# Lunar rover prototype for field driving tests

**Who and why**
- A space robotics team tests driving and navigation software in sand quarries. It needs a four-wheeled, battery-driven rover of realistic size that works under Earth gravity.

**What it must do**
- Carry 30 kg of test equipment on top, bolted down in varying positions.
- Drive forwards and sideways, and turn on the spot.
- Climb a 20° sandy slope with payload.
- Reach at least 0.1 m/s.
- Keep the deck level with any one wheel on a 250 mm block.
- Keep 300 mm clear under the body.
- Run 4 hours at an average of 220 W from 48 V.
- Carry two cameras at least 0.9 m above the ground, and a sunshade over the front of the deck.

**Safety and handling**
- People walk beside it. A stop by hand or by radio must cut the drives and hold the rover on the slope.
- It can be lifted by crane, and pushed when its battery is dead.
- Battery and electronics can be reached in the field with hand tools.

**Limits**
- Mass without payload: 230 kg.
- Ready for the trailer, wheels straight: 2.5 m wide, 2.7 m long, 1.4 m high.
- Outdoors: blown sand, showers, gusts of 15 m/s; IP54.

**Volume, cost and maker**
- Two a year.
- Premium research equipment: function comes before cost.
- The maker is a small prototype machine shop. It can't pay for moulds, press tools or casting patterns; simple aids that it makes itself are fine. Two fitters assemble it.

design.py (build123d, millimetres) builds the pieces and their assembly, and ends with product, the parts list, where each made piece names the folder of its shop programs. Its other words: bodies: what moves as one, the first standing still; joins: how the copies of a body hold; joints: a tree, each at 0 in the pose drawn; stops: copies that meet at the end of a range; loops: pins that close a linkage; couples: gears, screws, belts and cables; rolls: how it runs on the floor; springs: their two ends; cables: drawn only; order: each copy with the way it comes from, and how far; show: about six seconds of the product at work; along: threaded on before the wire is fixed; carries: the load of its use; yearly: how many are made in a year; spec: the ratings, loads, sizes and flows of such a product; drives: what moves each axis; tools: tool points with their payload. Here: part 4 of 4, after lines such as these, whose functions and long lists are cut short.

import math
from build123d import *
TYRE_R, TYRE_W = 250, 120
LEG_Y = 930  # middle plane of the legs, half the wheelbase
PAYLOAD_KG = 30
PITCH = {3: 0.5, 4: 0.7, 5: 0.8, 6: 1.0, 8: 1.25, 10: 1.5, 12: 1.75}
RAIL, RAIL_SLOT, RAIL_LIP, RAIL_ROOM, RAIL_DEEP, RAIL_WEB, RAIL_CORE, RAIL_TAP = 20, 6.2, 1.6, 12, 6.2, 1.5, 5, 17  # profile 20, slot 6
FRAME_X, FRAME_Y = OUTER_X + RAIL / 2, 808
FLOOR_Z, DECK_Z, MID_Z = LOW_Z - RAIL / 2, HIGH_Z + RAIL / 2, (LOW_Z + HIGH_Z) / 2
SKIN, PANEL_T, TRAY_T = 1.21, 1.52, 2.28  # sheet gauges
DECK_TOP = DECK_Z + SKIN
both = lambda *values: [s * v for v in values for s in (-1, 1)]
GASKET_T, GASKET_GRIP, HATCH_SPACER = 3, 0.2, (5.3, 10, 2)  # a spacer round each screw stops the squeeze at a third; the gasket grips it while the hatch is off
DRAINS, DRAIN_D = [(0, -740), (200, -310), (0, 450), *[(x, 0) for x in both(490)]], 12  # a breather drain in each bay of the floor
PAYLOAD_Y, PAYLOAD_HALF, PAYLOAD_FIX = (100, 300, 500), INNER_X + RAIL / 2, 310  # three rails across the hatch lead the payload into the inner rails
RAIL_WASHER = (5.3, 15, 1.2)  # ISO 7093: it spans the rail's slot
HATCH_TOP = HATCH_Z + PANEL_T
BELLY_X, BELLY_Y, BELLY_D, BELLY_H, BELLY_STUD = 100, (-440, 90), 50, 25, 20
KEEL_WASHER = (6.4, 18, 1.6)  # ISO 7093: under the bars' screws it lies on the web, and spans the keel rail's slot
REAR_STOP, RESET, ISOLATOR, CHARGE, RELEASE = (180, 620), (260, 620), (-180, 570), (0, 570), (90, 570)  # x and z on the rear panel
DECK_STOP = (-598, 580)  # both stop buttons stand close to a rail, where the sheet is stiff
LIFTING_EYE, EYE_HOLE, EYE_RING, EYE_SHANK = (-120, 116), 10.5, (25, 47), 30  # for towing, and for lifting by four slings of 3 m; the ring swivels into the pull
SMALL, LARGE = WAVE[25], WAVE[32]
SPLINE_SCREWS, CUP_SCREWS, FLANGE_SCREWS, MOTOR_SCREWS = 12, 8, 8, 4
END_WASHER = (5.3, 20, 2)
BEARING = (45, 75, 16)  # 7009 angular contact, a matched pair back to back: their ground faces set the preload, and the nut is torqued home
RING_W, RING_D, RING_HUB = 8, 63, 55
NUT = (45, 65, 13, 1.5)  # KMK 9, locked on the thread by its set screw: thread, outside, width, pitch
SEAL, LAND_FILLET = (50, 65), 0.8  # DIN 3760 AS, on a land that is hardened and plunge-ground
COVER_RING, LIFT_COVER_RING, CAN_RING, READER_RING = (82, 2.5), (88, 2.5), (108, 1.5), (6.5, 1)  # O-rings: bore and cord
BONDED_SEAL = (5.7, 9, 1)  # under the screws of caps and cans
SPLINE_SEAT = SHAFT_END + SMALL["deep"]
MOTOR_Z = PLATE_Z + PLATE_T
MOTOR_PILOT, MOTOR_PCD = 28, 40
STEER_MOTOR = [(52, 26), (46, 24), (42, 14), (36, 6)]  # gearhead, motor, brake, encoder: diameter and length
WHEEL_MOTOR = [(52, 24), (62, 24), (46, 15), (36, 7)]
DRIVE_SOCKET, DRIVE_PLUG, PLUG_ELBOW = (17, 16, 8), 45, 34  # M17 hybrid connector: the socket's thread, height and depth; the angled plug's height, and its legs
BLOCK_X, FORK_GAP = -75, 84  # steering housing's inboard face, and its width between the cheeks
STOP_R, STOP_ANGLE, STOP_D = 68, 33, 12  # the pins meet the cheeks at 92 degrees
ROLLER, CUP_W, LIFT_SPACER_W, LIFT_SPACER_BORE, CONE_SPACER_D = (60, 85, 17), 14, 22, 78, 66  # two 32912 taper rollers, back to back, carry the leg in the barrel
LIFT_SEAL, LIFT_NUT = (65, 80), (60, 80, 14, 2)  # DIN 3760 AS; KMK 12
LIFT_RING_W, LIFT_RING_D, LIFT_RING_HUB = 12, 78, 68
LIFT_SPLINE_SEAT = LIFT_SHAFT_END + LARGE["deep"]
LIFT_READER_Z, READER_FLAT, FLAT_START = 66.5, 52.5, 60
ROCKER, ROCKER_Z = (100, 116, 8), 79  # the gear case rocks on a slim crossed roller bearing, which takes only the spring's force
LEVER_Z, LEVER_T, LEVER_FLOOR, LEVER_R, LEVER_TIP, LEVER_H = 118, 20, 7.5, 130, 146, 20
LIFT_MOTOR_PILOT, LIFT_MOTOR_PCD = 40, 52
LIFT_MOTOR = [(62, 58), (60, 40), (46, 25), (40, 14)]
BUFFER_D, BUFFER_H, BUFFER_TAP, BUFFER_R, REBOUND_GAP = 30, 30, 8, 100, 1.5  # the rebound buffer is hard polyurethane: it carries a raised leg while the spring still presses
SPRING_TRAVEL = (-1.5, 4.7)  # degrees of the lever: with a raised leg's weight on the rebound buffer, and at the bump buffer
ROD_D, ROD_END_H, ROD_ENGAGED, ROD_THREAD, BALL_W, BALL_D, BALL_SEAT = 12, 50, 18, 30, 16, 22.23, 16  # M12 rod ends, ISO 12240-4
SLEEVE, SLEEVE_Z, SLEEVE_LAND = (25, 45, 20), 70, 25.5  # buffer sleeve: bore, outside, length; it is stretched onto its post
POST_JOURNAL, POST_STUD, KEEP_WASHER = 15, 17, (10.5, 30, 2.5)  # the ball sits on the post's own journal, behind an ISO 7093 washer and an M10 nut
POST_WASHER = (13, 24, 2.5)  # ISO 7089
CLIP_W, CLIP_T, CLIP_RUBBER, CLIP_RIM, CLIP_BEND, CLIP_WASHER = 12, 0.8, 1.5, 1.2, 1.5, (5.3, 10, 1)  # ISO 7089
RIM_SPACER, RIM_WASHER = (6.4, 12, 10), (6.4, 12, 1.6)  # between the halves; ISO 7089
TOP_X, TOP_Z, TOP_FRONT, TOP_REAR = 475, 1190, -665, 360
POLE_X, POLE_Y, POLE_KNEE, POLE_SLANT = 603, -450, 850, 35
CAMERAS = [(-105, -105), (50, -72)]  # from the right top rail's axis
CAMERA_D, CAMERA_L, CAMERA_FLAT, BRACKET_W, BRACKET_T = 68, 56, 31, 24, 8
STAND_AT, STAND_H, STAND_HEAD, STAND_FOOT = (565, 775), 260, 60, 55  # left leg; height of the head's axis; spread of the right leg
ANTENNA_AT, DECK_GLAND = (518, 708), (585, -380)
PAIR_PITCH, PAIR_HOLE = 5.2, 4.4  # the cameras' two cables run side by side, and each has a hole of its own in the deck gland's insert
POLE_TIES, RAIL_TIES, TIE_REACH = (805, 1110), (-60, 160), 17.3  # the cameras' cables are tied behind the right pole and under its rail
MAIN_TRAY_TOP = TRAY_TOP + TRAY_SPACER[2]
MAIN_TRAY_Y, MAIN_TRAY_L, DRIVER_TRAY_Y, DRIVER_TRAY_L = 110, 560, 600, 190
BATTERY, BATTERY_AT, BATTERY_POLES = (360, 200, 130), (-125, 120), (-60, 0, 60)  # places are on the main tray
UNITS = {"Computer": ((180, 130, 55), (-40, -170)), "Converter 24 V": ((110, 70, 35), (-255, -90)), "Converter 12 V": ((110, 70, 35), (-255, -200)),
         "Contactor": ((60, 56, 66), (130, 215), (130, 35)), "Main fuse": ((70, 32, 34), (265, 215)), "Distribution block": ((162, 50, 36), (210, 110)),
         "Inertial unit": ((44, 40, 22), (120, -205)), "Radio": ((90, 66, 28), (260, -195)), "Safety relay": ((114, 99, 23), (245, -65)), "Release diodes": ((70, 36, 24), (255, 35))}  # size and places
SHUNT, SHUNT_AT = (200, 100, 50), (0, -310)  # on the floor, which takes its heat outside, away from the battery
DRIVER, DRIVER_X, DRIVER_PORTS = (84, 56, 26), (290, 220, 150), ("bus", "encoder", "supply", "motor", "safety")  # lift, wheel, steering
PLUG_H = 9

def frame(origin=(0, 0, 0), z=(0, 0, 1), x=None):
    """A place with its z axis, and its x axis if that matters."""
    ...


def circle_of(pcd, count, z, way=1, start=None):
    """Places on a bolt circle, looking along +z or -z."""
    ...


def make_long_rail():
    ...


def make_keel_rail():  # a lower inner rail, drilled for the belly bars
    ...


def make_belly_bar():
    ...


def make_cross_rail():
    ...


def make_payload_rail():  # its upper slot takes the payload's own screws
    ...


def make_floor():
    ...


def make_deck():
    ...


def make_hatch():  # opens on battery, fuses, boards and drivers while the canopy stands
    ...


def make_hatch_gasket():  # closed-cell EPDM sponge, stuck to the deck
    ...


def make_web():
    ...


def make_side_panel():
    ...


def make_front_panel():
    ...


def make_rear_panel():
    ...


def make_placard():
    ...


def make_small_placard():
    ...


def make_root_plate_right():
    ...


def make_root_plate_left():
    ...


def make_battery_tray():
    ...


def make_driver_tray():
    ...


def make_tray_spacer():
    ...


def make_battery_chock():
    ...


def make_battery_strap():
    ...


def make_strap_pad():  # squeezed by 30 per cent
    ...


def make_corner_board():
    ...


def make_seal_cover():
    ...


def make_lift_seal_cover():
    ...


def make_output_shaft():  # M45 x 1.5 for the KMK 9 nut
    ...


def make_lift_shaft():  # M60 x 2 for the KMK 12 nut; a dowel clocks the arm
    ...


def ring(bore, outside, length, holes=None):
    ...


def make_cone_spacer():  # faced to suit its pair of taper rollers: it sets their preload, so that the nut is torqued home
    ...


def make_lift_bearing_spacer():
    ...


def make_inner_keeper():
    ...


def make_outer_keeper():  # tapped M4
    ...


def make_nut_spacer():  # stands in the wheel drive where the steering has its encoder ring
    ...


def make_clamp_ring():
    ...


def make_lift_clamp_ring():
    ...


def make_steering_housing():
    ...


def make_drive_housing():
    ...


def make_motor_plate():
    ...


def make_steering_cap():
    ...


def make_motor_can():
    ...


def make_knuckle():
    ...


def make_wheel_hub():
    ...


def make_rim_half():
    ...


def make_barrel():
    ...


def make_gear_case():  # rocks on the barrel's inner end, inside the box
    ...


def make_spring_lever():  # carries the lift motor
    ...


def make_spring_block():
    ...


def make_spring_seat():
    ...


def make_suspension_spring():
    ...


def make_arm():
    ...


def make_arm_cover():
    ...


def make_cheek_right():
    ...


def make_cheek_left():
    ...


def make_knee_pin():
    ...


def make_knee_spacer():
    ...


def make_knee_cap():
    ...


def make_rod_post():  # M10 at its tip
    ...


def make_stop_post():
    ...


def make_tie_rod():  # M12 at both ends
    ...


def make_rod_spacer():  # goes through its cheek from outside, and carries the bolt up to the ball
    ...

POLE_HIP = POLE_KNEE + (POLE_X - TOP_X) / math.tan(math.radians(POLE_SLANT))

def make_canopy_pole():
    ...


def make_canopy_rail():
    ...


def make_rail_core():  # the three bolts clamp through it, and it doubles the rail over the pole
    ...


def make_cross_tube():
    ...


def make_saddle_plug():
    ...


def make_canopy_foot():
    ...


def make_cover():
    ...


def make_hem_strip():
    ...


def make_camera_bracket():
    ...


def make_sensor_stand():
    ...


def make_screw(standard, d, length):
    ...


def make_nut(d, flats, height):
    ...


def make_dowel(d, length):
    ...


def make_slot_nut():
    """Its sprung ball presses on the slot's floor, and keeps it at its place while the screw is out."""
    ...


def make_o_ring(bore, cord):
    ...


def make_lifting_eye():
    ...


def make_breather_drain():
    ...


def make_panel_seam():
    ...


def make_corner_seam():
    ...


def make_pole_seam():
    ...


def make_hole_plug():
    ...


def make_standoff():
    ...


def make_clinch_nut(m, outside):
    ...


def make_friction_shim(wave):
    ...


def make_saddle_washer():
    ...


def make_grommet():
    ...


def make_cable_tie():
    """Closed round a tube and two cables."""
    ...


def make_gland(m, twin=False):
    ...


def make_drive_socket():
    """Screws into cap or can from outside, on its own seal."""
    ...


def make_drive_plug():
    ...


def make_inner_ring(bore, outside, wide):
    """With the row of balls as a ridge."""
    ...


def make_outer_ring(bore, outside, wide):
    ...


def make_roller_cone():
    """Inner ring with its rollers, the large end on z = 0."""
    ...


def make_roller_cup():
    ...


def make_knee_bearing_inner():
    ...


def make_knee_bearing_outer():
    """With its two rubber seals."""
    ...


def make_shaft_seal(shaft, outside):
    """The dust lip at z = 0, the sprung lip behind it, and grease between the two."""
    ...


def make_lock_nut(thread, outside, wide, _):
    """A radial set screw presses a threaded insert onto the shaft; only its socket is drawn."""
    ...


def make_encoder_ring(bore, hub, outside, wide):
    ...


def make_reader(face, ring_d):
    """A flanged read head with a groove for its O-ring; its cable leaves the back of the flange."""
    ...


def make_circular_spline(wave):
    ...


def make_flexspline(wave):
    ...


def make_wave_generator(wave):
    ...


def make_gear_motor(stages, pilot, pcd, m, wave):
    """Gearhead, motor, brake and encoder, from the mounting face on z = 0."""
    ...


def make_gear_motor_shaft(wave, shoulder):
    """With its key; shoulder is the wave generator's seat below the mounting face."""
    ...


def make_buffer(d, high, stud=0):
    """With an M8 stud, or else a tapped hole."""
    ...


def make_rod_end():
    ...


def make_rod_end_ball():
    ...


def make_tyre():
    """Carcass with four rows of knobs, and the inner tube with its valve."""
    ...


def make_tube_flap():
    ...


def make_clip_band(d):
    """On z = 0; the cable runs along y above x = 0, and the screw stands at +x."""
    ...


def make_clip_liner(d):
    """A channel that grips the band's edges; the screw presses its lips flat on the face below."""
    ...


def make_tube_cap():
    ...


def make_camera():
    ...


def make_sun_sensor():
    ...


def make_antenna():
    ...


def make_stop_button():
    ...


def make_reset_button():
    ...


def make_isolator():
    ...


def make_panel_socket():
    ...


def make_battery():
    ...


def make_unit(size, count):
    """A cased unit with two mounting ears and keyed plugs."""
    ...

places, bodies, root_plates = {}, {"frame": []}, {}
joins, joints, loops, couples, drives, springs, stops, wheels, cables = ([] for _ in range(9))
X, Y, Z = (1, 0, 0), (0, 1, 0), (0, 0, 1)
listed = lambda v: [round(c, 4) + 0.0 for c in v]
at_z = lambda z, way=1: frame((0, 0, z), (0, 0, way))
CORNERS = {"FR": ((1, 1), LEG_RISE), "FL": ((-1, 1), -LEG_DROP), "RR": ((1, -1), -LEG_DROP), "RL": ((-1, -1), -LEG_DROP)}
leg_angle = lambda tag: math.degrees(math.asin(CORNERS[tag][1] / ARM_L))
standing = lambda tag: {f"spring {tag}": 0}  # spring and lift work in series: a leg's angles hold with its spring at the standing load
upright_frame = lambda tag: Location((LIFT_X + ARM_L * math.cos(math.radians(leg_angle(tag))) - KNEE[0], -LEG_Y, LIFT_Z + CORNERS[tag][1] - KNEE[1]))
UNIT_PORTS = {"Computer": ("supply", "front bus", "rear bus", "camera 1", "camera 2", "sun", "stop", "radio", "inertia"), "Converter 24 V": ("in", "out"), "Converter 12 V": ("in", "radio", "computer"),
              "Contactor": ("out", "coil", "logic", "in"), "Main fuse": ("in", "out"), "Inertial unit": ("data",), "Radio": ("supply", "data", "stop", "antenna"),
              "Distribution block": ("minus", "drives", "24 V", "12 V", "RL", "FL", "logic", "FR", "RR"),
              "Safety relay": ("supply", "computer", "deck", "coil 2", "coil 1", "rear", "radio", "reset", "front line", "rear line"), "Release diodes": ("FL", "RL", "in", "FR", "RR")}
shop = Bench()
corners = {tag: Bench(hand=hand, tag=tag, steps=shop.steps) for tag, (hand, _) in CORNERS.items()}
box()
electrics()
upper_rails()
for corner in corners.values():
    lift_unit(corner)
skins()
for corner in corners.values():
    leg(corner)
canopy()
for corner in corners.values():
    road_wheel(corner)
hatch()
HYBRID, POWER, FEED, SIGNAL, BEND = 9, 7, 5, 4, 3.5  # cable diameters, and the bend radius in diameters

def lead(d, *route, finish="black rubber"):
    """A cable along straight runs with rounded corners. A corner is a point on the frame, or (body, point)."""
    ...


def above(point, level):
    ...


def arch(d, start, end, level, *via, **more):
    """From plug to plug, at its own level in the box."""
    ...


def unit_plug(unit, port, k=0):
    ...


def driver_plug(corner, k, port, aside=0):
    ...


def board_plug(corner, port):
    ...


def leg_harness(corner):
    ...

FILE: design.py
def box_harness():
    minus_pole, charge_port, plus_pole = [(BATTERY_AT[0] + BATTERY[0] / 2 - 30, MAIN_TRAY_Y + BATTERY_AT[1] + y, MAIN_TRAY_TOP + BATTERY[2] + PLUG_H) for y in BATTERY_POLES]
    block, computer, radio, relay = [lambda port, unit=unit: unit_plug(unit, port) for unit in ("Distribution block", "Computer", "Radio", "Safety relay")]
    first, second = [lambda port, k=k: unit_plug("Contactor", port, k) for k in (0, 1)]
    behind = lambda at, depth, dx=0: (at[0] + dx, FRAME_Y + PANEL_T - depth, at[1])
    red, grey, purple, yellow = [{"finish": f"{colour} rubber"} for colour in ("red", "grey", "purple", "yellow")]
    arch(POWER, plus_pole, unit_plug("Main fuse", "in"), 578, **red)
    lead(POWER, unit_plug("Main fuse", "out"), above(unit_plug("Main fuse", "out"), 545), (200, 480, 545), behind(ISOLATOR, 200, 4.5), behind(ISOLATOR, 47, 4.5), **red)
    lead(POWER, first("in"), above(first("in"), 545), (100, 420, 545), behind(ISOLATOR, 260, -4.5), behind(ISOLATOR, 47, -4.5), **red)
    lead(POWER, charge_port, above(charge_port, 600), (70, 330, 600), behind(CHARGE, 150), behind(CHARGE, 26))
    arch(POWER, minus_pole, block("minus"), 574)
    arch(POWER, first("out"), second("in"), 508, (110, 200), **red)
    arch(POWER, second("out"), block("drives"), 520, **red)
    arch(POWER, first("logic"), block("logic"), 512, **red)
    for tag, level, via in (("FR", 500, [(315, 100), (315, -300)]), ("FL", 534, [(200, 100), (170, -300)]), ("RR", 500, [(320, 260), (320, 440)]), ("RL", 528, [(195, 400)])):
        arch(POWER, block(tag), board_plug(corners[tag], "in"), level, *via)
    arch(FEED, block("24 V"), unit_plug("Converter 24 V", "in"), 474, (182, 95), (-240, 95))
    arch(FEED, block("12 V"), unit_plug("Converter 12 V", "in"), 484, (192, 80), (-320, 80))
    arch(FEED, unit_plug("Converter 24 V", "out"), relay("supply"), 470, (-180, 45), **red)
    arch(FEED, unit_plug("Converter 12 V", "computer"), computer("supply"), 490, **red)
    arch(FEED, unit_plug("Converter 12 V", "radio"), radio("supply"), 472, (-220, -150), (190, -150), **red)
    arch(SIGNAL, relay("coil 1"), first("coil"), 558, **red)
    arch(SIGNAL, relay("coil 2"), second("coil"), 546, **red)
    arch(SIGNAL, relay("radio"), radio("stop"), 462, **grey)
    arch(SIGNAL, relay("computer"), computer("stop"), 490, **grey)
    arch(SIGNAL, radio("data"), computer("radio"), 510, (200, -30), (60, -30), **grey)
    arch(SIGNAL, unit_plug("Inertial unit", "data"), computer("inertia"), 486, **grey)
    for port, button in (("rear", REAR_STOP), ("reset", RESET)):
        lead(SIGNAL, relay(port), above(relay(port), button[1]), behind(button, 150), behind(button, 47), **grey)
    arch(SIGNAL, relay("deck"), (*DECK_STOP, DECK_TOP - 47), 600, (-300, 310), (-420, 310), **grey)
    arch(FEED, radio("antenna"), (*ANTENNA_AT, DECK_TOP - 12), 570, (430, 40), (430, 480))
    for port, left, right, level in (("front bus", "FL", "FR", 500), ("rear bus", "RL", "RR", 562)):
        arch(SIGNAL, computer(port), driver_plug(corners[left], 0, "bus", 5), level, **purple)
        arch(SIGNAL, driver_plug(corners[left], 2, "bus", -5), driver_plug(corners[right], 2, "bus", -5), 436, *[(x, -corners[left].hand[1] * 525) for x in both(100)], **purple)
    for port, left, right in (("front line", "FL", "FR"), ("rear line", "RL", "RR")):
        end = driver_plug(corners[right], 0, "safety", 5)
        arch(FEED, relay(port), end, 480, (340, relay(port)[1] + math.copysign(50, end[1])), (340, end[1]), **yellow)
        arch(FEED, driver_plug(corners[right], 2, "safety", -5), driver_plug(corners[left], 2, "safety", -5), 440, *[(x, -corners[left].hand[1] * 675) for x in reversed(both(100))], **yellow)
    shunt, beside = Vector(*SHUNT_AT, FLOOR_Z + SHUNT[2] + PLUG_H), Vector(0, POWER, 0)
    arch(POWER, Vector(second("out")) - beside, shunt, 522, **red)
    arch(POWER, Vector(block("minus")) - beside, shunt - beside, 534, (block("minus")[0], 100))
    diodes = lambda port: unit_plug("Release diodes", port)
    lead(SIGNAL, diodes("in"), above(diodes("in"), 586), (215, 420, 586), behind(RELEASE, 120), behind(RELEASE, 26), **grey)
    for tag, level, via in (("FR", 548, [(250, -300)]), ("FL", 568, [(215, -300)]), ("RR", 612, [(290, 420)]), ("RL", 606, [(200, 420)])):
        arch(SIGNAL, diodes(tag), driver_plug(corners[tag], 1, "motor", -8), level, *via, **grey)
    head = (*STAND_AT, DECK_TOP + STAND_H)
    lead(SIGNAL, computer("sun"), above(computer("sun"), 600), (500, 20, 600), (565, 300, 600), above(head, 600), head, (head[0] - 26, *head[1:]))
    for k, (x, y) in enumerate(CAMERAS):
        plug, aside, lens = computer(f"camera {k + 1}"), (k - 0.5) * PAIR_PITCH, (TOP_X + x, TOP_REAR - BRACKET_W / 2 + 4, TOP_Z + y)
        gland, behind_pole, under_rail = (DECK_GLAND[0] + aside, DECK_GLAND[1]), POLE_Y + TIE_REACH, TOP_Z - TIE_REACH
        low, high = POLE_X + aside, TOP_X + aside
        lead(SIGNAL, plug, above(plug, 590 - 8 * k), above(gland, 590 - 8 * k), above(gland, 730), (low, behind_pole, POLE_TIES[0] - 25), (low, behind_pole, POLE_KNEE), (high, behind_pole, POLE_HIP),
             (high, behind_pole, under_rail), (high, RAIL_TIES[-1] + 25, under_rail), (lens[0], lens[1] - 65, lens[2]), (lens[0], lens[1] - CAMERA_L / 2 - 8, lens[2]))


for corner in corners.values():
    leg_harness(corner)
box_harness()

SHOULDER = MOTOR_Z - SPLINE_SEAT - SMALL["wide"] - SMALL["hub_up"]
LIFT_SHOULDER = LEVER_Z + LEVER_T - LIFT_SPLINE_SEAT - LARGE["wide"] - LARGE["hub_up"]
copies = lambda piece, shape: [place * shape for place in places[piece]]

if __name__ == "__main__":
    assembly = Compound(children=[
        *copies("Long rail", make_long_rail()),  # Long rail
        *copies("Keel rail", make_keel_rail()),  # Keel rail
        *copies("Cross rail", make_cross_rail()),  # Cross rail
        *copies("Payload rail", make_payload_rail()),  # Payload rail
        *copies("Belly bar", make_belly_bar()),  # Belly bar
        *copies("Web", make_web()),  # Web
        *copies("Hatch", make_hatch()),  # Hatch
        *copies("Hatch gasket", make_hatch_gasket()),  # Hatch gasket
        *copies("Floor", make_floor()),  # Floor
        *copies("Deck", make_deck()),  # Deck
        *copies("Side panel", make_side_panel()),  # Side panel
        *copies("Front panel", make_front_panel()),  # Front panel
        *copies("Rear panel", make_rear_panel()),  # Rear panel
        *copies("Placard", make_placard()),  # Placard
        *copies("White placard", make_small_placard()),  # White placard
        *copies("Black placard", make_small_placard()),  # Black placard
        *copies("Root plate right", make_root_plate_right()),  # Root plate right
        *copies("Root plate left", make_root_plate_left()),  # Root plate left
        *copies("Battery tray", make_battery_tray()),  # Battery tray
        *copies("Driver tray", make_driver_tray()),  # Driver tray
        *copies("Tray spacer", make_tray_spacer()),  # Tray spacer
        *copies("Battery chock", make_battery_chock()),  # Battery chock
        *copies("Battery strap", make_battery_strap()),  # Battery strap
        *copies("Strap pad", make_strap_pad()),  # Strap pad
        *copies("Corner board", make_corner_board()),  # Corner board
        *copies("Barrel", make_barrel()),  # Barrel
        *copies("Gear case", make_gear_case()),  # Gear case
        *copies("Inner keeper", make_inner_keeper()),  # Inner keeper
        *copies("Outer keeper", make_outer_keeper()),  # Outer keeper
        *copies("Lift bearing spacer", make_lift_bearing_spacer()),  # Lift bearing spacer
        *copies("Lift shaft", make_lift_shaft()),  # Lift shaft
        *copies("Lift seal cover", make_lift_seal_cover()),  # Lift seal cover
        *copies("Lift clamp ring", make_lift_clamp_ring()),  # Lift clamp ring
        *copies("Spring lever", make_spring_lever()),  # Spring lever
        *copies("Spring block", make_spring_block()),  # Spring block
        *copies("Spring seat", make_spring_seat()),  # Spring seat
        *copies("Suspension spring", make_suspension_spring()),  # Suspension spring
        *copies("Arm", make_arm()),  # Arm
        *copies("Arm cover", make_arm_cover()),  # Arm cover
        *copies("Knee pin", make_knee_pin()),  # Knee pin
        *copies("Knee spacer", make_knee_spacer()),  # Knee spacer
        *copies("Knee cap", make_knee_cap()),  # Knee cap
        *copies("Rod post", make_rod_post()),  # Rod post
        *copies("Stop post", make_stop_post()),  # Stop post
        *copies("Tie rod", make_tie_rod()),  # Tie rod
        *copies("Rod spacer", make_rod_spacer()),  # Rod spacer
        *copies("Cheek right", make_cheek_right()),  # Cheek right
        *copies("Cheek left", make_cheek_left()),  # Cheek left
        *copies("Steering housing", make_steering_housing()),  # Steering housing
        *copies("Drive housing", make_drive_housing()),  # Drive housing
        *copies("Output shaft", make_output_shaft()),  # Output shaft
        *copies("Seal cover", make_seal_cover()),  # Seal cover
        *copies("Cone spacer", make_cone_spacer()),  # Cone spacer
        *copies("Nut spacer", make_nut_spacer()),  # Nut spacer
        *copies("Clamp ring", make_clamp_ring()),  # Clamp ring
        *copies("Motor plate", make_motor_plate()),  # Motor plate
        *copies("Steering cap", make_steering_cap()),  # Steering cap
        *copies("Motor can", make_motor_can()),  # Motor can
        *copies("Knuckle", make_knuckle()),  # Knuckle
        *copies("Wheel hub", make_wheel_hub()),  # Wheel hub
        *copies("Rim half", make_rim_half()),  # Rim half
        *copies("Canopy foot", make_canopy_foot()),  # Canopy foot
        *copies("Canopy pole", make_canopy_pole()),  # Canopy pole
        *copies("Canopy rail", make_canopy_rail()),  # Canopy rail
        *copies("Rail core", make_rail_core()),  # Rail core
        *copies("Cross tube", make_cross_tube()),  # Cross tube
        *copies("Saddle plug", make_saddle_plug()),  # Saddle plug
        *copies("Cover", make_cover()),  # Cover
        *copies("Hem strip", make_hem_strip()),  # Hem strip
        *copies("Camera bracket", make_camera_bracket()),  # Camera bracket
        *copies("Sensor stand", make_sensor_stand()),  # Sensor stand
        *copies("Tyre", make_tyre()),  # Tyre
        *copies("Tube flap", make_tube_flap()),  # Tube flap
        *copies("Hole plug", make_hole_plug()),  # Hole plug
        *copies("Lift motor", make_gear_motor(LIFT_MOTOR, LIFT_MOTOR_PILOT, LIFT_MOTOR_PCD, 5, LARGE)),  # Lift motor
        *copies("Lift motor shaft", make_gear_motor_shaft(LARGE, LIFT_SHOULDER)),  # Lift motor shaft
        *copies("Lift circular spline", make_circular_spline(LARGE)),  # Lift circular spline
        *copies("Lift flexspline", make_flexspline(LARGE)),  # Lift flexspline
        *copies("Lift wave generator", make_wave_generator(LARGE)),  # Lift wave generator
        *copies("Steering motor", make_gear_motor(STEER_MOTOR, MOTOR_PILOT, MOTOR_PCD, 4, SMALL)),  # Steering motor
        *copies("Steering motor shaft", make_gear_motor_shaft(SMALL, SHOULDER)),  # Steering motor shaft
        *copies("Steering circular spline", make_circular_spline(SMALL)),  # Steering circular spline
        *copies("Steering flexspline", make_flexspline(SMALL)),  # Steering flexspline
        *copies("Steering wave generator", make_wave_generator(SMALL)),  # Steering wave generator
        *copies("Wheel motor", make_gear_motor(WHEEL_MOTOR, MOTOR_PILOT, MOTOR_PCD, 4, SMALL)),  # Wheel motor
        *copies("Wheel motor shaft", make_gear_motor_shaft(SMALL, SHOULDER)),  # Wheel motor shaft
        *copies("Wheel circular spline", make_circular_spline(SMALL)),  # Wheel circular spline
        *copies("Wheel flexspline", make_flexspline(SMALL)),  # Wheel flexspline
        *copies("Wheel wave generator", make_wave_generator(SMALL)),  # Wheel wave generator
        *copies("Angular contact bearing inner ring", make_inner_ring(*BEARING)),  # Angular contact bearing inner ring
        *copies("Angular contact bearing outer ring", make_outer_ring(*BEARING)),  # Angular contact bearing outer ring
        *copies("Taper roller bearing inner ring", make_roller_cone()),  # Taper roller bearing inner ring
        *copies("Taper roller bearing outer ring", make_roller_cup()),  # Taper roller bearing outer ring
        *copies("Crossed roller bearing inner ring", make_inner_ring(*ROCKER)),  # Crossed roller bearing inner ring
        *copies("Crossed roller bearing outer ring", make_outer_ring(*ROCKER)),  # Crossed roller bearing outer ring
        *copies("Knee bearing inner ring", make_knee_bearing_inner()),  # Knee bearing inner ring
        *copies("Knee bearing outer ring", make_knee_bearing_outer()),  # Knee bearing outer ring
        *copies("Shaft seal", make_shaft_seal(*SEAL)),  # Shaft seal
        *copies("Lift seal", make_shaft_seal(*LIFT_SEAL)),  # Lift seal
        *copies("Cover O-ring", make_o_ring(*COVER_RING)),  # Cover O-ring
        *copies("Lift cover O-ring", make_o_ring(*LIFT_COVER_RING)),  # Lift cover O-ring
        *copies("Can O-ring", make_o_ring(*CAN_RING)),  # Can O-ring
        *copies("Reader O-ring", make_o_ring(*READER_RING)),  # Reader O-ring
        *copies("Bonded seal", ring(*BONDED_SEAL)),  # Bonded seal
        *copies("Lock nut", make_lock_nut(*NUT)),  # Lock nut
        *copies("Lift lock nut", make_lock_nut(*LIFT_NUT)),  # Lift lock nut
        *copies("Steering encoder ring", make_encoder_ring(BEARING[0], RING_HUB, RING_D, RING_W)),  # Steering encoder ring
        *copies("Steering encoder reader", make_reader(-BLOCK_X, RING_D)),  # Steering encoder reader
        *copies("Lift encoder ring", make_encoder_ring(ROLLER[0], LIFT_RING_HUB, LIFT_RING_D, LIFT_RING_W)),  # Lift encoder ring
        *copies("Lift encoder reader", make_reader(READER_FLAT, LIFT_RING_D)),  # Lift encoder reader
        *copies("Lever buffer", make_buffer(BUFFER_D, BUFFER_H)),  # Lever buffer
        *copies("Rebound buffer", make_buffer(BUFFER_D, BUFFER_H)),  # Rebound buffer
        *copies("Buffer sleeve", ring(*SLEEVE)),  # Buffer sleeve
        *copies("Belly buffer", make_buffer(BELLY_D, BELLY_H, BELLY_STUD)),  # Belly buffer
        *copies("Rod end", make_rod_end()),  # Rod end
        *copies("Rod end ball", make_rod_end_ball()),  # Rod end ball
        *copies("Battery", make_battery()),  # Battery
        *copies("Servo driver", make_unit(DRIVER, len(DRIVER_PORTS))),  # Servo driver
        *copies("Computer", make_unit(UNITS["Computer"][0], len(UNIT_PORTS["Computer"]))),  # Computer
        *copies("Converter 24 V", make_unit(UNITS["Converter 24 V"][0], len(UNIT_PORTS["Converter 24 V"]))),  # Converter 24 V
        *copies("Converter 12 V", make_unit(UNITS["Converter 12 V"][0], len(UNIT_PORTS["Converter 12 V"]))),  # Converter 12 V
        *copies("Contactor", make_unit(UNITS["Contactor"][0], len(UNIT_PORTS["Contactor"]))),  # Contactor
        *copies("Main fuse", make_unit(UNITS["Main fuse"][0], len(UNIT_PORTS["Main fuse"]))),  # Main fuse
        *copies("Distribution block", make_unit(UNITS["Distribution block"][0], len(UNIT_PORTS["Distribution block"]))),  # Distribution block
        *copies("Inertial unit", make_unit(UNITS["Inertial unit"][0], len(UNIT_PORTS["Inertial unit"]))),  # Inertial unit
        *copies("Radio", make_unit(UNITS["Radio"][0], len(UNIT_PORTS["Radio"]))),  # Radio
        *copies("Safety relay", make_unit(UNITS["Safety relay"][0], len(UNIT_PORTS["Safety relay"]))),  # Safety relay
        *copies("Release diodes", make_unit(UNITS["Release diodes"][0], len(UNIT_PORTS["Release diodes"]))),  # Release diodes
        *copies("Shunt regulator", make_unit(SHUNT, 1)),  # Shunt regulator
        *copies("Stop button", make_stop_button()),  # Stop button
        *copies("Reset button", make_reset_button()),  # Reset button
        *copies("Isolator switch", make_isolator()),  # Isolator switch
        *copies("Charge socket", make_panel_socket()),  # Charge socket
        *copies("Release socket", make_panel_socket()),  # Release socket
        *copies("Fixing ring", make_nut(22, 28, 6)),  # Fixing ring
        *copies("Camera", make_camera()),  # Camera
        *copies("Sun sensor", make_sun_sensor()),  # Sun sensor
        *copies("Antenna", make_antenna()),  # Antenna
        *copies("Cable gland M16", make_gland(16)),  # Cable gland M16
        *copies("Twin cable gland M16", make_gland(16, twin=True)),  # Twin cable gland M16
        *copies("Cable gland M12", make_gland(12)),  # Cable gland M12
        *copies("Gland nut", make_nut(16, 19, 3)),  # Gland nut
        *copies("Drive socket", make_drive_socket()),  # Drive socket
        *copies("Angled drive plug", make_drive_plug()),  # Angled drive plug
        *copies("Cable clamp 9 band", make_clip_band(9)),  # Cable clamp 9 band
        *copies("Cable clamp 9 liner", make_clip_liner(9)),  # Cable clamp 9 liner
        *copies("Cable clamp 13 band", make_clip_band(13)),  # Cable clamp 13 band
        *copies("Cable clamp 13 liner", make_clip_liner(13)),  # Cable clamp 13 liner
        *copies("Tube cap", make_tube_cap()),  # Tube cap
        *copies("Slot nut", make_slot_nut()),  # Slot nut
        *copies("Lifting eye", make_lifting_eye()),  # Lifting eye
        *copies("Breather drain", make_breather_drain()),  # Breather drain
        *copies("Drain nut", make_nut(DRAIN_D, 15, 2.8)),  # Drain nut
        *copies("Panel seam", make_panel_seam()),  # Panel seam
        *copies("Corner seam", make_corner_seam()),  # Corner seam
        *copies("Pole seam", make_pole_seam()),  # Pole seam
        *copies("Standoff", make_standoff()),  # Standoff
        *copies("Clinch nut", make_clinch_nut(4, 7.9)),  # Clinch nut
        *copies("Hatch clinch nut", make_clinch_nut(5, 8.7)),  # Hatch clinch nut
        *copies("Post washer", ring(*POST_WASHER)),  # Post washer
        *copies("Retaining washer", ring(*KEEP_WASHER)),  # Retaining washer
        *copies("Rail washer", ring(*RAIL_WASHER)),  # Rail washer
        *copies("Keel washer", ring(*KEEL_WASHER)),  # Keel washer
        *copies("Clamp washer", ring(*CLIP_WASHER)),  # Clamp washer
        *copies("Rim washer", ring(*RIM_WASHER)),  # Rim washer
        *copies("Rim spacer", ring(*RIM_SPACER)),  # Rim spacer
        *copies("Hatch spacer", ring(*HATCH_SPACER)),  # Hatch spacer
        *copies("Friction shim", make_friction_shim(SMALL)),  # Friction shim
        *copies("Lift friction shim", make_friction_shim(LARGE)),  # Lift friction shim
        *copies("Saddle washer", make_saddle_washer()),  # Saddle washer
        *copies("Grommet", make_grommet()),  # Grommet
        *copies("Cable tie", make_cable_tie()),  # Cable tie
        *copies("End washer", ring(*END_WASHER)),  # End washer
        *copies("Dowel 6x24", make_dowel(6, 24)),  # Dowel 6x24
        *copies("Dowel 8x24", make_dowel(8, 24)),  # Dowel 8x24
        *copies("Stop pin", make_dowel(STOP_D, 60)),  # Stop pin
        *copies("Thin nut M12", make_nut(12, 18, 6)),  # Thin nut M12
        *copies("Lock nut M12", make_nut(12, 18, 14.4)),  # Lock nut M12
        *copies("Lock nut M10", make_nut(10, 16, 11.5)),  # Lock nut M10
        *copies("Lock nut M6", make_nut(6, 10, 7)),  # Lock nut M6
        *copies("Wheel bolt, thread lock", make_screw("ISO4017", 10, 25)),  # Wheel bolt, thread lock
        *copies("Cover screw", make_screw("TAPPING", 4.2, 13)),  # Cover screw
        *copies("Button screw M4x10, thread lock", make_screw("ISO7380", 4, 10)),  # Button screw M4x10, thread lock
        *copies("Button screw M5x6, thread lock", make_screw("ISO7380", 5, 6)),  # Button screw M5x6, thread lock
        *copies("Button screw M5x10, thread lock", make_screw("ISO7380", 5, 10)),  # Button screw M5x10, thread lock
        *copies("Button screw M8x55", make_screw("ISO7380", 8, 55)),  # Button screw M8x55
        *copies("Button screw M10x20, thread lock", make_screw("ISO7380", 10, 20)),  # Button screw M10x20, thread lock
        *copies("Cap screw M3x6, thread lock", make_screw("ISO4762", 3, 6)),  # Cap screw M3x6, thread lock
        *copies("Cap screw M3x10", make_screw("ISO4762", 3, 10)),  # Cap screw M3x10
        *copies("Cap screw M4x8, nylon patch", make_screw("ISO4762", 4, 8)),  # Cap screw M4x8, nylon patch
        *copies("Cap screw M4x12, thread lock", make_screw("ISO4762", 4, 12)),  # Cap screw M4x12, thread lock
        *copies("Cap screw M4x16, thread lock", make_screw("ISO4762", 4, 16)),  # Cap screw M4x16, thread lock
        *copies("Cap screw M4x30", make_screw("ISO4762", 4, 30)),  # Cap screw M4x30
        *copies("Cap screw M5x6, thread lock", make_screw("ISO4762", 5, 6)),  # Cap screw M5x6, thread lock
        *copies("Cap screw M5x8, thread lock", make_screw("ISO4762", 5, 8)),  # Cap screw M5x8, thread lock
        *copies("Cap screw M5x12, thread lock", make_screw("ISO4762", 5, 12)),  # Cap screw M5x12, thread lock
        *copies("Cap screw M5x16, thread lock", make_screw("ISO4762", 5, 16)),  # Cap screw M5x16, thread lock
        *copies("Cap screw M5x20, thread lock", make_screw("ISO4762", 5, 20)),  # Cap screw M5x20, thread lock
        *copies("Cap screw M5x30, thread lock", make_screw("ISO4762", 5, 30)),  # Cap screw M5x30, thread lock
        *copies("Cap screw M5x40", make_screw("ISO4762", 5, 40)),  # Cap screw M5x40
        *copies("Cap screw M5x55", make_screw("ISO4762", 5, 55)),  # Cap screw M5x55
        *copies("Cap screw M5x90", make_screw("ISO4762", 5, 90)),  # Cap screw M5x90
        *copies("Cap screw M6x16", make_screw("ISO4762", 6, 16)),  # Cap screw M6x16
        *copies("Cap screw M6x20, thread lock", make_screw("ISO4762", 6, 20)),  # Cap screw M6x20, thread lock
        *copies("Cap screw M6x35", make_screw("ISO4762", 6, 35)),  # Cap screw M6x35
        *copies("Cap screw M6x40", make_screw("ISO4762", 6, 40)),  # Cap screw M6x40
        *copies("Cap screw M8x16, thread lock", make_screw("ISO4762", 8, 16)),  # Cap screw M8x16, thread lock
        *copies("Cap screw M8x20, thread lock", make_screw("ISO4762", 8, 20)),  # Cap screw M8x20, thread lock
        *copies("Cap screw M8x25", make_screw("ISO4762", 8, 25)),  # Cap screw M8x25
        *copies("Cap screw M8x30", make_screw("ISO4762", 8, 30)),  # Cap screw M8x30
        *copies("Cap screw M8x45, thread lock", make_screw("ISO4762", 8, 45)),  # Cap screw M8x45, thread lock
        *copies("Cap screw M12x30, thread lock", make_screw("ISO4762", 12, 30)),  # Cap screw M12x30, thread lock
        *copies("Cap screw M12x150", make_screw("ISO4762", 12, 150)),  # Cap screw M12x150
        *copies("Set screw M8x8", make_screw("ISO4026", 8, 8)),  # Set screw M8x8
    ])

made = lambda folder, material, finish, **more: {"folder": folder, "material": material, "finish": finish, **more}
bought = lambda name, material, finish, grams, threads=(): {"bought": name, "material": material, "finish": finish, "grams": grams, **({"threads": threads} if threads else {})}
threaded = lambda d, pitch, length: [{"male": True, "d": d, "pitch": pitch, "from": [0, 0, 0], "to": [0, 0, -length]}]
o_ring = lambda bore, cord: {"bought": f"ORING {bore}x{cord}", "material": "rubber NBR", "finish": "black rubber"}
p_clip = lambda d: f"P-clip {d} mm, band {CLIP_W} wide, rubber-lined steel, M5"
tapped = lambda spots, d, depth, pitch=None: [{"male": False, "d": d, "pitch": pitch or PITCH[d], "from": listed(spot.position), "to": listed((spot * at_z(-depth)).position)} for spot in spots]
PLUG_THREAD = tapped([at_z(DRIVE_SOCKET[1] / 2, -1)], DRIVE_SOCKET[0], DRIVE_SOCKET[1] / 2, 1)
TYRE = "knobby pneumatic tyre 120/80-12 with inner tube and flap, 500 x 120, 180 kg"
SEAM = "bead of polyurethane seam sealant"
LIFT_WAVE = "strain wave reducer, cup component set 32, 160 to 1, 137 N m at 2000 rpm, 216 N m average, 372 N m peak"
STEER_WAVE = "strain wave reducer, cup component set 25, 160 to 1, 67 N m"
WHEEL_WAVE = "strain wave reducer, cup component set 25, 100 to 1, 67 N m at 2000 rpm, 108 N m average, 157 N m peak"
LIFT_DRIVE = "brushless planetary gear motor 62 mm, 48 V 100 W, 135 rpm, 6 N m, with encoder and spring-applied 24 V brake 10 N m at the shaft"
STEER_DRIVE = "flat brushless planetary gear motor 52 mm, 48 V 50 W, 600 rpm, 0.65 N m, with encoder and spring-applied 24 V brake 1 N m at the shaft"
WHEEL_DRIVE = "flat brushless planetary gear motor 62 mm, 48 V 100 W, 600 rpm, 1.4 N m, with encoder and spring-applied 24 V brake 2 N m at the shaft"
pieces = {
    "Long rail": made("long_rail", "aluminium 6063-T6", "aluminium"),
    "Keel rail": made("keel_rail", "aluminium 6063-T6", "aluminium"),
    "Cross rail": made("cross_rail", "aluminium 6063-T6", "aluminium"),

    "Payload rail": made("payload_rail", "aluminium 6063-T6", "aluminium"),
    "Belly bar": made("belly_bar", "aluminium 6061-T6", "aluminium"),
    "Web": made("web", "aluminium 5052-H32", "aluminium"),
    "Hatch": made("hatch", "aluminium 5052-H32", "aluminium"),
    "Hatch gasket": made("hatch_gasket", "foam", "black foam"),
    "Floor": made("floor", "aluminium 5052-H32", "aluminium"),
    "Deck": made("deck", "aluminium 5052-H32", "aluminium"),
    "Side panel": made("side_panel", "aluminium 5052-H32", "aluminium"),
    "Front panel": made("front_panel", "aluminium 5052-H32", "aluminium"),
    "Rear panel": made("rear_panel", "aluminium 5052-H32", "aluminium"),
    "Placard": made("placard", "aluminium 5052-H32", "white paint"),
    "White placard": made("small_placard", "aluminium 5052-H32", "white paint"),
    "Black placard": made("small_placard", "aluminium 5052-H32", "black paint"),
    "Root plate right": made("root_plate_right", "aluminium 6061-T6", "aluminium"),
    "Root plate left": made("root_plate_left", "aluminium 6061-T6", "aluminium"),
    "Battery tray": made("battery_tray", "aluminium 5052-H32", "aluminium"),
    "Driver tray": made("driver_tray", "aluminium 5052-H32", "aluminium"),
    "Tray spacer": made("tray_spacer", "aluminium 6061-T6", "aluminium"),
    "Battery chock": made("battery_chock", "aluminium 5052-H32", "aluminium"),
    "Battery strap": made("battery_strap", "aluminium 5052-H32", "aluminium"),
    "Strap pad": made("strap_pad", "foam", "black foam"),
    "Corner board": made("corner_board", "FR4", "green"),
    "Barrel": made("barrel", "aluminium 6061-T6", "aluminium"),
    "Gear case": made("gear_case", "aluminium 6061-T6", "aluminium"),
    "Inner keeper": made("inner_keeper", "aluminium 6061-T6", "aluminium"),
    "Outer keeper": made("outer_keeper", "aluminium 6061-T6", "aluminium"),
    "Lift bearing spacer": made("lift_bearing_spacer", "aluminium 6061-T6", "aluminium"),
    "Lift shaft": made("lift_shaft", "stainless steel 420", "stainless steel"),
    "Lift seal cover": made("lift_seal_cover", "aluminium 6061-T6", "aluminium"),
    "Lift clamp ring": made("lift_clamp_ring", "stainless steel 304", "stainless steel"),
    "Spring lever": made("spring_lever", "aluminium 6061-T6", "aluminium"),
    "Spring block": made("spring_block", "aluminium 6061-T6", "aluminium"),
    "Spring seat": made("spring_seat", "aluminium 6061-T6", "aluminium"),
    "Suspension spring": made("suspension_spring", "spring steel", "red paint"),
    "Arm": made("arm", "aluminium 6061-T6", "aluminium"),
    "Arm cover": made("arm_cover", "aluminium 5052-H32", "aluminium"),
    "Knee pin": made("knee_pin", "stainless steel 304", "stainless steel"),
    "Knee spacer": made("knee_spacer", "stainless steel 304", "stainless steel"),
    "Knee cap": made("knee_cap", "stainless steel 304", "stainless steel"),
    "Rod post": made("rod_post", "alloy steel 42CrMo4", "zinc steel"),
    "Stop post": made("stop_post", "aluminium 6061-T6", "aluminium"),
    "Tie rod": made("tie_rod", "stainless steel 304", "stainless steel"),
    "Rod spacer": made("rod_spacer", "alloy steel 42CrMo4", "zinc steel"),
    "Cheek right": made("cheek_right", "aluminium 6061-T6", "aluminium"),
    "Cheek left": made("cheek_left", "aluminium 6061-T6", "aluminium"),
    "Steering housing": made("steering_housing", "aluminium 6061-T6", "aluminium"),
    "Drive housing": made("drive_housing", "aluminium 6061-T6", "aluminium"),
    "Output shaft": made("output_shaft", "stainless steel 420", "stainless steel"),
    "Seal cover": made("seal_cover", "aluminium 6061-T6", "aluminium"),
    "Cone spacer": made("cone_spacer", "aluminium 6061-T6", "aluminium"),
    "Nut spacer": made("nut_spacer", "aluminium 6061-T6", "aluminium"),
    "Clamp ring": made("clamp_ring", "stainless steel 304", "stainless steel"),
    "Motor plate": made("motor_plate", "aluminium 6061-T6", "aluminium"),
    "Steering cap": made("steering_cap", "aluminium 6061-T6", "aluminium"),
    "Motor can": made("motor_can", "aluminium 6061-T6", "aluminium"),
    "Knuckle": made("knuckle", "aluminium 7075-T6", "aluminium"),
    "Wheel hub": made("wheel_hub", "aluminium 6061-T6", "aluminium"),
    "Rim half": made("rim_half", "aluminium 6061-T6", "aluminium"),
    "Canopy foot": made("canopy_foot", "aluminium 6061-T6", "aluminium"),
    "Canopy pole": made("canopy_pole", "aluminium 6061-T6", "aluminium"),
    "Canopy rail": made("canopy_rail", "aluminium 6061-T6", "aluminium"),
    "Rail core": made("rail_core", "aluminium 6061-T6", "aluminium"),
    "Cross tube": made("cross_tube", "aluminium 6063-T6", "aluminium"),
    "Saddle plug": made("saddle_plug", "aluminium 6061-T6", "aluminium"),
    "Cover": made("cover", "fabric", "#5b8fc7 fabric"),
    "Hem strip": made("hem_strip", "aluminium 5052-H32", "aluminium"),
    "Camera bracket": made("camera_bracket", "PA12", "white plastic"),
    "Sensor stand": made("sensor_stand", "PA12", "#e6dfd2 plastic"),
    "Tyre": bought(TYRE, "rubber NR", "black rubber", 3400),
    "Tube flap": bought(TYRE, "rubber NR", "black rubber", 210),
    "Hole plug": bought("hole plug 10 mm, flat head 13, panel 3.2 to 6.4", "pa66", "black plastic", 0.48),
    "Lift motor": bought(LIFT_DRIVE, "steel", "black steel", 1500, tapped(circle_of(LIFT_MOTOR_PCD, MOTOR_SCREWS, 0, -1), 5, 10)),
    "Lift motor shaft": bought(LIFT_DRIVE, "steel", "bright steel", 70, tapped([at_z(0.3 - LIFT_SHOULDER - LARGE["wide"] - LARGE["hub_up"], -1)], 5, 12.5)),
    "Lift circular spline": bought(LIFT_WAVE, "cast iron", "grey steel", 445),
    "Lift flexspline": bought(LIFT_WAVE, "alloy steel", "bright steel", 178),
    "Lift wave generator": bought(LIFT_WAVE, "bearing steel", "bright steel", 267),
    "Steering motor": bought(STEER_DRIVE, "steel", "black steel", 600, tapped(circle_of(MOTOR_PCD, MOTOR_SCREWS, 0, -1), 4, 10)),
    "Steering motor shaft": bought(STEER_DRIVE, "steel", "bright steel", 45, tapped([at_z(0.3 - SHOULDER - SMALL["wide"] - SMALL["hub_up"], -1)], 5, 12.5)),
    "Steering circular spline": bought(STEER_WAVE, "cast iron", "grey steel", 210),
    "Steering flexspline": bought(STEER_WAVE, "alloy steel", "bright steel", 84),
    "Steering wave generator": bought(STEER_WAVE, "bearing steel", "bright steel", 126),
    "Wheel motor": bought(WHEEL_DRIVE, "steel", "black steel", 780, tapped(circle_of(MOTOR_PCD, MOTOR_SCREWS, 0, -1), 4, 10)),
    "Wheel motor shaft": bought(WHEEL_DRIVE, "steel", "bright steel", 45, tapped([at_z(0.3 - SHOULDER - SMALL["wide"] - SMALL["hub_up"], -1)], 5, 12.5)),
    "Wheel circular spline": bought(WHEEL_WAVE, "cast iron", "grey steel", 210),
    "Wheel flexspline": bought(WHEEL_WAVE, "alloy steel", "bright steel", 84),
    "Wheel wave generator": bought(WHEEL_WAVE, "bearing steel", "bright steel", 126),
    "Angular contact bearing inner ring": bought("angular contact ball bearing 7009, 45 x 75 x 16, 25 degrees, 24 kN, of a matched preloaded pair", "bearing steel", "ground steel", 115),
    "Angular contact bearing outer ring": bought("angular contact ball bearing 7009, 45 x 75 x 16, 25 degrees, 24 kN, of a matched preloaded pair", "bearing steel", "ground steel", 135),
    "Taper roller bearing inner ring": bought("taper roller bearing 32912, 60 x 85 x 17, 75 kN", "bearing steel", "ground steel", 185),
    "Taper roller bearing outer ring": bought("taper roller bearing 32912, 60 x 85 x 17, 75 kN", "bearing steel", "ground steel", 95),
    "Crossed roller bearing inner ring": bought("slim crossed roller bearing 100 x 116 x 8, sealed, 13.9 kN", "bearing steel", "ground steel", 75),
    "Crossed roller bearing outer ring": bought("slim crossed roller bearing 100 x 116 x 8, sealed, 13.9 kN", "bearing steel", "ground steel", 85),
    "Knee bearing inner ring": bought("ball bearing 6205-2RS, 25 x 52 x 15", "bearing steel", "ground steel", 45),
    "Knee bearing outer ring": bought("ball bearing 6205-2RS, 25 x 52 x 15", "bearing steel", "blackened steel", 85),
    "Shaft seal": bought("rotary shaft seal 50 x 65 x 8, type AS, nbr", "rubber NBR", "black rubber", 16),
    "Lift seal": bought("rotary shaft seal 65 x 80 x 8, type AS, nbr", "rubber NBR", "black rubber", 21),
    "Cover O-ring": o_ring(*COVER_RING),
    "Lift cover O-ring": o_ring(*LIFT_COVER_RING),
    "Can O-ring": o_ring(*CAN_RING),
    "Reader O-ring": o_ring(*READER_RING),
    "Bonded seal": bought("bonded seal M5, 5.7 x 9 x 1, nitrile", "zinc steel", "zinc steel", 0.2),
    "Lock nut": bought("bearing lock nut KMK 9, M45 x 1.5, 65 x 13, with locking insert and set screw", "steel", "blackened steel", 165, tapped([at_z(NUT[2])], NUT[0], NUT[2], NUT[3])),
    "Lift lock nut": bought("bearing lock nut KMK 12, M60 x 2, 80 x 14, with locking insert and set screw", "steel", "blackened steel", 225, tapped([at_z(LIFT_NUT[2])], LIFT_NUT[0], LIFT_NUT[2], LIFT_NUT[3])),
    "Steering encoder ring": bought("magnetic encoder ring 63, bore 45, absolute 18 bit", "mild steel S235", "black magnetic rim on steel", 85),
    "Steering encoder reader": bought("magnetic encoder read head, flanged, 43 long, with cable, absolute, SSI, 5 V", "zinc die casting", "zinc", 20),
    "Lift encoder ring": bought("magnetic encoder ring 78, bore 60, absolute 18 bit", "mild steel S235", "black magnetic rim on steel", 135),
    "Lift encoder reader": bought("magnetic encoder read head, flanged, 13 long, with cable, absolute, SSI, 5 V", "zinc die casting", "zinc", 12),
    "Lever buffer": bought("rubber buffer 30 x 30 M8, one tapped hole", "rubber NR", "black rubber", 40, tapped([at_z(0, -1)], 8, BUFFER_TAP)),
    "Rebound buffer": bought("polyurethane buffer 30 x 30 M8, 90 Shore A, one tapped steel insert", "TPU", "black rubber", 40, tapped([at_z(0, -1)], 8, BUFFER_TAP)),
    "Buffer sleeve": bought("polyurethane buffer sleeve 25 x 45 x 20, 90 Shore A", "TPU", "black rubber", 26),
    "Belly buffer": bought("rubber buffer 50 x 25 M8, one stud 20 mm", "rubber NR", "black rubber", 90, threaded(8, PITCH[8], BELLY_STUD)),
    "Rod end": bought("female rod end M12, right-hand, bore 12, 19 kN", "zinc steel", "zinc steel", 81, tapped([at_z(-ROD_END_H, -1)], ROD_D, 22)),
    "Rod end ball": bought("female rod end M12, right-hand, bore 12, 19 kN", "bearing steel", "chrome", 26),
    "Battery": bought("lithium-ion battery 48 V 20 Ah, 960 Wh, with protection board, thermistor and shrouded plugs", "ABS", "black plastic", 6800),
    "Servo driver": bought("brushless servo driver 48 V 5 A, 15 A peak, CANopen, encoder and SSI inputs, two-channel STO, protected high-side brake switch 1 A with its own 24 V input", "aluminium", "black anodised aluminium", 140),
    "Computer": bought("fanless computer 12 V 25 W, with CAN, USB and Ethernet", "aluminium", "black anodised aluminium", 1100),
    "Converter 24 V": bought("DC-DC converter 48 V to 24 V, 150 W, fused input", "aluminium", "aluminium", 380),
    "Converter 12 V": bought("DC-DC converter 48 V to 12 V, 100 W, fused input", "aluminium", "aluminium", 320),
    "Contactor": bought("DC contactor 48 V 50 A with precharge and mirror contact, coil 24 V 4 W", "ABS", "black plastic", 250),
    "Main fuse": bought("fuse holder with 30 A 58 V fuse", "ABS", "black plastic", 70),
    "Distribution block": bought("fused distribution block 48 V 60 A, three bars, four 10 A and two 5 A blade fuses", "ABS", "grey plastic", 180),
    "Inertial unit": bought("inertial measurement unit, USB, 5 V", "ABS", "orange plastic", 55),
    "Radio": bought("radio modem 12 V 5 W, with two-channel stop relay", "aluminium", "aluminium", 180),
    "Safety relay": bought("safety relay 24 V, two channels, monitored reset, three outputs 6 A and a status contact", "ABS", "yellow plastic", 200),
    "Release diodes": bought("diode module, four diodes 3 A 100 V with a common anode", "ABS", "grey plastic", 50),
    "Shunt regulator": bought("shunt regulator for 48 V drives, clamps at 57 V, built-in 10 ohm braking resistor, 100 W lasting, 320 W peak, with thermal cut-out", "aluminium", "black anodised aluminium", 650),
    "Stop button": bought("emergency stop button 22 mm, 40 mm head, twist release, 2 NC", "PA6", "red plastic", 70, threaded(22, 1.5, 12)),
    "Reset button": bought("reset push button 22 mm, round body with lead, momentary, 1 NO", "PA6", "blue plastic", 45, threaded(22, 1.5, 12)),
    "Isolator switch": bought("battery isolator switch 22 mm, 48 V 50 A", "PA6", "red plastic", 110, threaded(22, 1.5, 12)),
    "Charge socket": bought("circular charge socket 22 mm, keyed, 48 V 10 A, with cap", "brass", "nickel", 45, threaded(22, 1.5, 12)),
    "Release socket": bought("circular socket 22 mm, two poles, keyed unlike the charge socket, 24 V 5 A, with cap", "brass", "nickel", 45, threaded(22, 1.5, 12)),
    "Fixing ring": bought("fixing ring M22 x 1.5", "PA6", "black plastic", 3, tapped([at_z(6)], 22, 6, 1.5)),
    "Camera": bought("outdoor USB camera 5 V, with lens", "ABS", "#1c3320 plastic", 190, tapped([frame((CAMERA_FLAT, 0, 0), X)], 6, 10)),
    "Sun sensor": bought("sun sensor, USB, 5 V", "ABS", "white plastic", 70),
    "Antenna": bought("stud-mount radio antenna 2.4 GHz", "ABS", "black plastic", 150, threaded(16, 1.5, 12)),
    "Cable gland M16": bought("brass cable gland M16 x 1.5, cable 5 to 9 mm, IP68", "brass", "nickel-plated", 26, threaded(16, 1.5, 6)),
    "Twin cable gland M16": bought("brass cable gland M16 x 1.5, with a sealing insert for two cables of 4 mm, IP68", "brass", "nickel-plated", 26, threaded(16, 1.5, 6)),
    "Cable gland M12": bought("brass cable gland M12 x 1.5, cable 3 to 6.5 mm, IP68", "brass", "nickel-plated", 14, threaded(12, 1.5, 6)),
    "Gland nut": bought("gland locknut M16 x 1.5", "brass", "nickel-plated", 2, tapped([at_z(3)], 16, 3, 1.5)),
    "Drive socket": bought("hybrid panel socket M17, keyed, 3 x 15 A and 10 signal, IP67, M16 x 1.5, with lead", "brass", "nickel-plated", 35,
                           threaded(16, 1.5, 6) + [{"male": True, "d": DRIVE_SOCKET[0], "pitch": 1, "from": [0, 0, DRIVE_SOCKET[1]], "to": [0, 0, DRIVE_SOCKET[1] / 2 - 2]}]),
    "Angled drive plug": bought("hybrid cable plug M17, angled, keyed, 3 x 15 A and 10 signal, IP67", "zinc die casting", "nickel-plated", 60, PLUG_THREAD),
    "Cable clamp 9 band": bought(p_clip(9), "zinc steel", "zinc steel", 5.2),
    "Cable clamp 9 liner": {**bought(p_clip(9), "rubber", "black rubber", 1.0), "flexible": True},
    "Cable clamp 13 band": bought(p_clip(13), "zinc steel", "zinc steel", 6.1),
    "Cable clamp 13 liner": {**bought(p_clip(13), "rubber", "black rubber", 1.4), "flexible": True},
    "Tube cap": bought("ribbed rubber tube plug 30 x 2", "rubber EPDM", "white rubber", 5),
    "Slot nut": bought("T-slot nut for profile 20, slot 6, M5, with sprung ball, steel", "mild steel", "zinc steel", 2.2, tapped([at_z(1.3)], 5, 4.4)),
    "Lifting eye": bought("swivel eye bolt M10 x 30, 400 kg in any direction", "forged alloy steel", "zinc steel", 125, threaded(10, PITCH[10], EYE_SHANK)),
    "Breather drain": bought("breather drain plug M12 x 1.5, IP66, with its seal", "PA6", "black plastic", 3, threaded(DRAIN_D, 1.5, 6)),
    "Drain nut": bought("hex lock nut M12x1.5, 15 across flats, 2.8 high", "PA6", "black plastic", 0.3, tapped([at_z(2.8)], DRAIN_D, 2.8, 1.5)),
    "Panel seam": bought(SEAM, "polyurethane rubber", "grey rubber", 3),
    "Corner seam": bought(SEAM + ", inside", "polyurethane rubber", "grey rubber", 2.6),
    "Pole seam": bought(SEAM + ", round a tube", "polyurethane rubber", "grey rubber", 1),
    "Standoff": {"bought": "STANDOFF M3x12"},
    "Clinch nut": {"bought": "CLINCH M4"},
    "Hatch clinch nut": {"bought": "CLINCH M5"},
    "Post washer": {"bought": "ISO7089 M12", "finish": "zinc steel"},
    "Retaining washer": bought("large washer ISO7093 M10, 30 x 2.5", "steel", "zinc steel", 12),
    "Rail washer": bought("large washer ISO7093 M5, 15 x 1.2", "steel", "zinc steel", 1.4),
    "Keel washer": bought("large washer ISO7093 M6, 18 x 1.6", "steel", "zinc steel", 2.8),
    "Rim washer": {"bought": "ISO7089 M6", "finish": "zinc steel"},
    "Clamp washer": {"bought": "ISO7089 M5", "finish": "zinc steel"},
    "Rim spacer": bought("aluminium round spacer M6 x 10, plain, outside 12", "aluminium", "plain aluminium", 2.2),
    "Hatch spacer": bought("aluminium round spacer M5 x 2, plain, outside 10", "aluminium", "plain aluminium", 0.3),
    "Friction shim": bought("diamond-coated friction shim 20 x 40 x 0.2 for strain wave size 25", "steel", "grey steel", 1),
    "Lift friction shim": bought("diamond-coated friction shim 26 x 52 x 0.2 for strain wave size 32", "steel", "grey steel", 2),
    "Saddle washer": bought("saddle washer M8 for 30 mm tube", "aluminium", "aluminium", 5),
    "Grommet": {**bought("rubber grommet for a 16 mm hole, 16 x 12, 1.5 mm panel", "rubber", "black rubber", 1.4), "flexible": True},
    "Cable tie": bought("black UV-stabilised nylon cable tie, 4.8 wide", "PA6", "black plastic", 1.5),
    "End washer": bought("large washer 5.3 x 20 x 2", "steel", "zinc steel", 4.5),
    "Dowel 6x24": bought("hardened dowel pin 6 m6 x 24, steel, ISO 8734", "hardened steel", "ground steel", 5),
    "Dowel 8x24": bought("hardened dowel pin 8 m6 x 24, steel, ISO 8734", "hardened steel", "ground steel", 9),
    "Stop pin": bought("hardened dowel pin 12 m6 x 60, steel, ISO 8734", "hardened steel", "ground steel", 53),
    "Thin nut M12": {"bought": "ISO4035 M12", "finish": "zinc steel"},
    "Lock nut M12": {"bought": "ISO7040 M12", "finish": "zinc steel"},
    "Lock nut M10": {"bought": "ISO7040 M10", "finish": "zinc steel"},
    "Lock nut M6": {"bought": "ISO7040 M6", "finish": "zinc steel"},
    "Wheel bolt, thread lock": {"bought": "ISO4017 M10x25", "finish": "zinc steel"},
    "Cover screw": {"bought": "TAPPING 4.2x13", "finish": "zinc steel"},
    # Cap screws are class 12.9 and the others 10.9, all zinc-flake coated. Those that pass through plastic housings have a nylon patch, as thread lock would crack them.
    **{name: {"bought": {"Cap": "ISO4762", "Button": "ISO7380", "Set": "ISO4026"}[name.split()[0]] + " " + name.split()[2].rstrip(","), "finish": "zinc steel"} for name in places if " screw M" in name},
}
steers = lambda *angles: {f"steer {tag}": angle for tag, angle in zip(CORNERS, angles)}
STEP, DRIVE_ON = 36, 500
SPIN = round(math.degrees(math.atan2(LEG_Y, upright_frame("FL").position.X)))  # for a turn on the spot all four axles point at the middle

product = {
    "name": "Lunar rover prototype, four-wheeled mobile robot",
    "yearly": 2,
    "pieces": pieces, "bodies": bodies, "joins": joins, "joints": joints, "stops": stops, "loops": loops, "couples": couples, "springs": springs, "drives": drives,
    "cables": cables, "order": shop.steps,
    "rolls": {"along": [0, -1, 0], "wheels": wheels},
    "tools": [{"on": "Payload rail-2", "at": [0, PAYLOAD_Y[1], HATCH_TOP + RAIL], "payload_kg": PAYLOAD_KG}],
    "carries": [{"on": ["Payload rail-1", "Payload rail-2", "Payload rail-3"], "newtons": 10 * PAYLOAD_KG}],
    "show": [{"move": {"lift FR": round(leg_angle("FL") - leg_angle("FR"), 1), **standing("FR")}, "seconds": 0.7},
             {"move": {"roll": DRIVE_ON, "wheel FR": round(math.degrees(DRIVE_ON / TYRE_R), 1)}, "seconds": 1.2},
             {"move": steers(-SPIN, SPIN, SPIN, -SPIN), "seconds": 0.8},
             {"move": steers(-45, -45, -45, -45), "seconds": 0.8},
             {"move": steers(0, 0, 0, 0), "seconds": 0.5},
             *[{"move": {f"lift {tag}": angle, f"spring {tag}": droop}, "seconds": 0.4} for tag in ("FL", "RR", "RL") for angle, droop in ((STEP, SPRING_TRAVEL[0]), (0, 0))],
             {"move": {"lift FR": 0, "spring FR": SPRING_TRAVEL[0]}, "seconds": 0.6}],
    # The box is shut against blown sand and showers by the hatch gasket and sealed seams, and breathes through its drains.
    "spec": {"grams": 207000, "volts": 48, "watts": 220, "run_hours": 4, "ip": 54, "use": "vehicle, outdoor"},
}
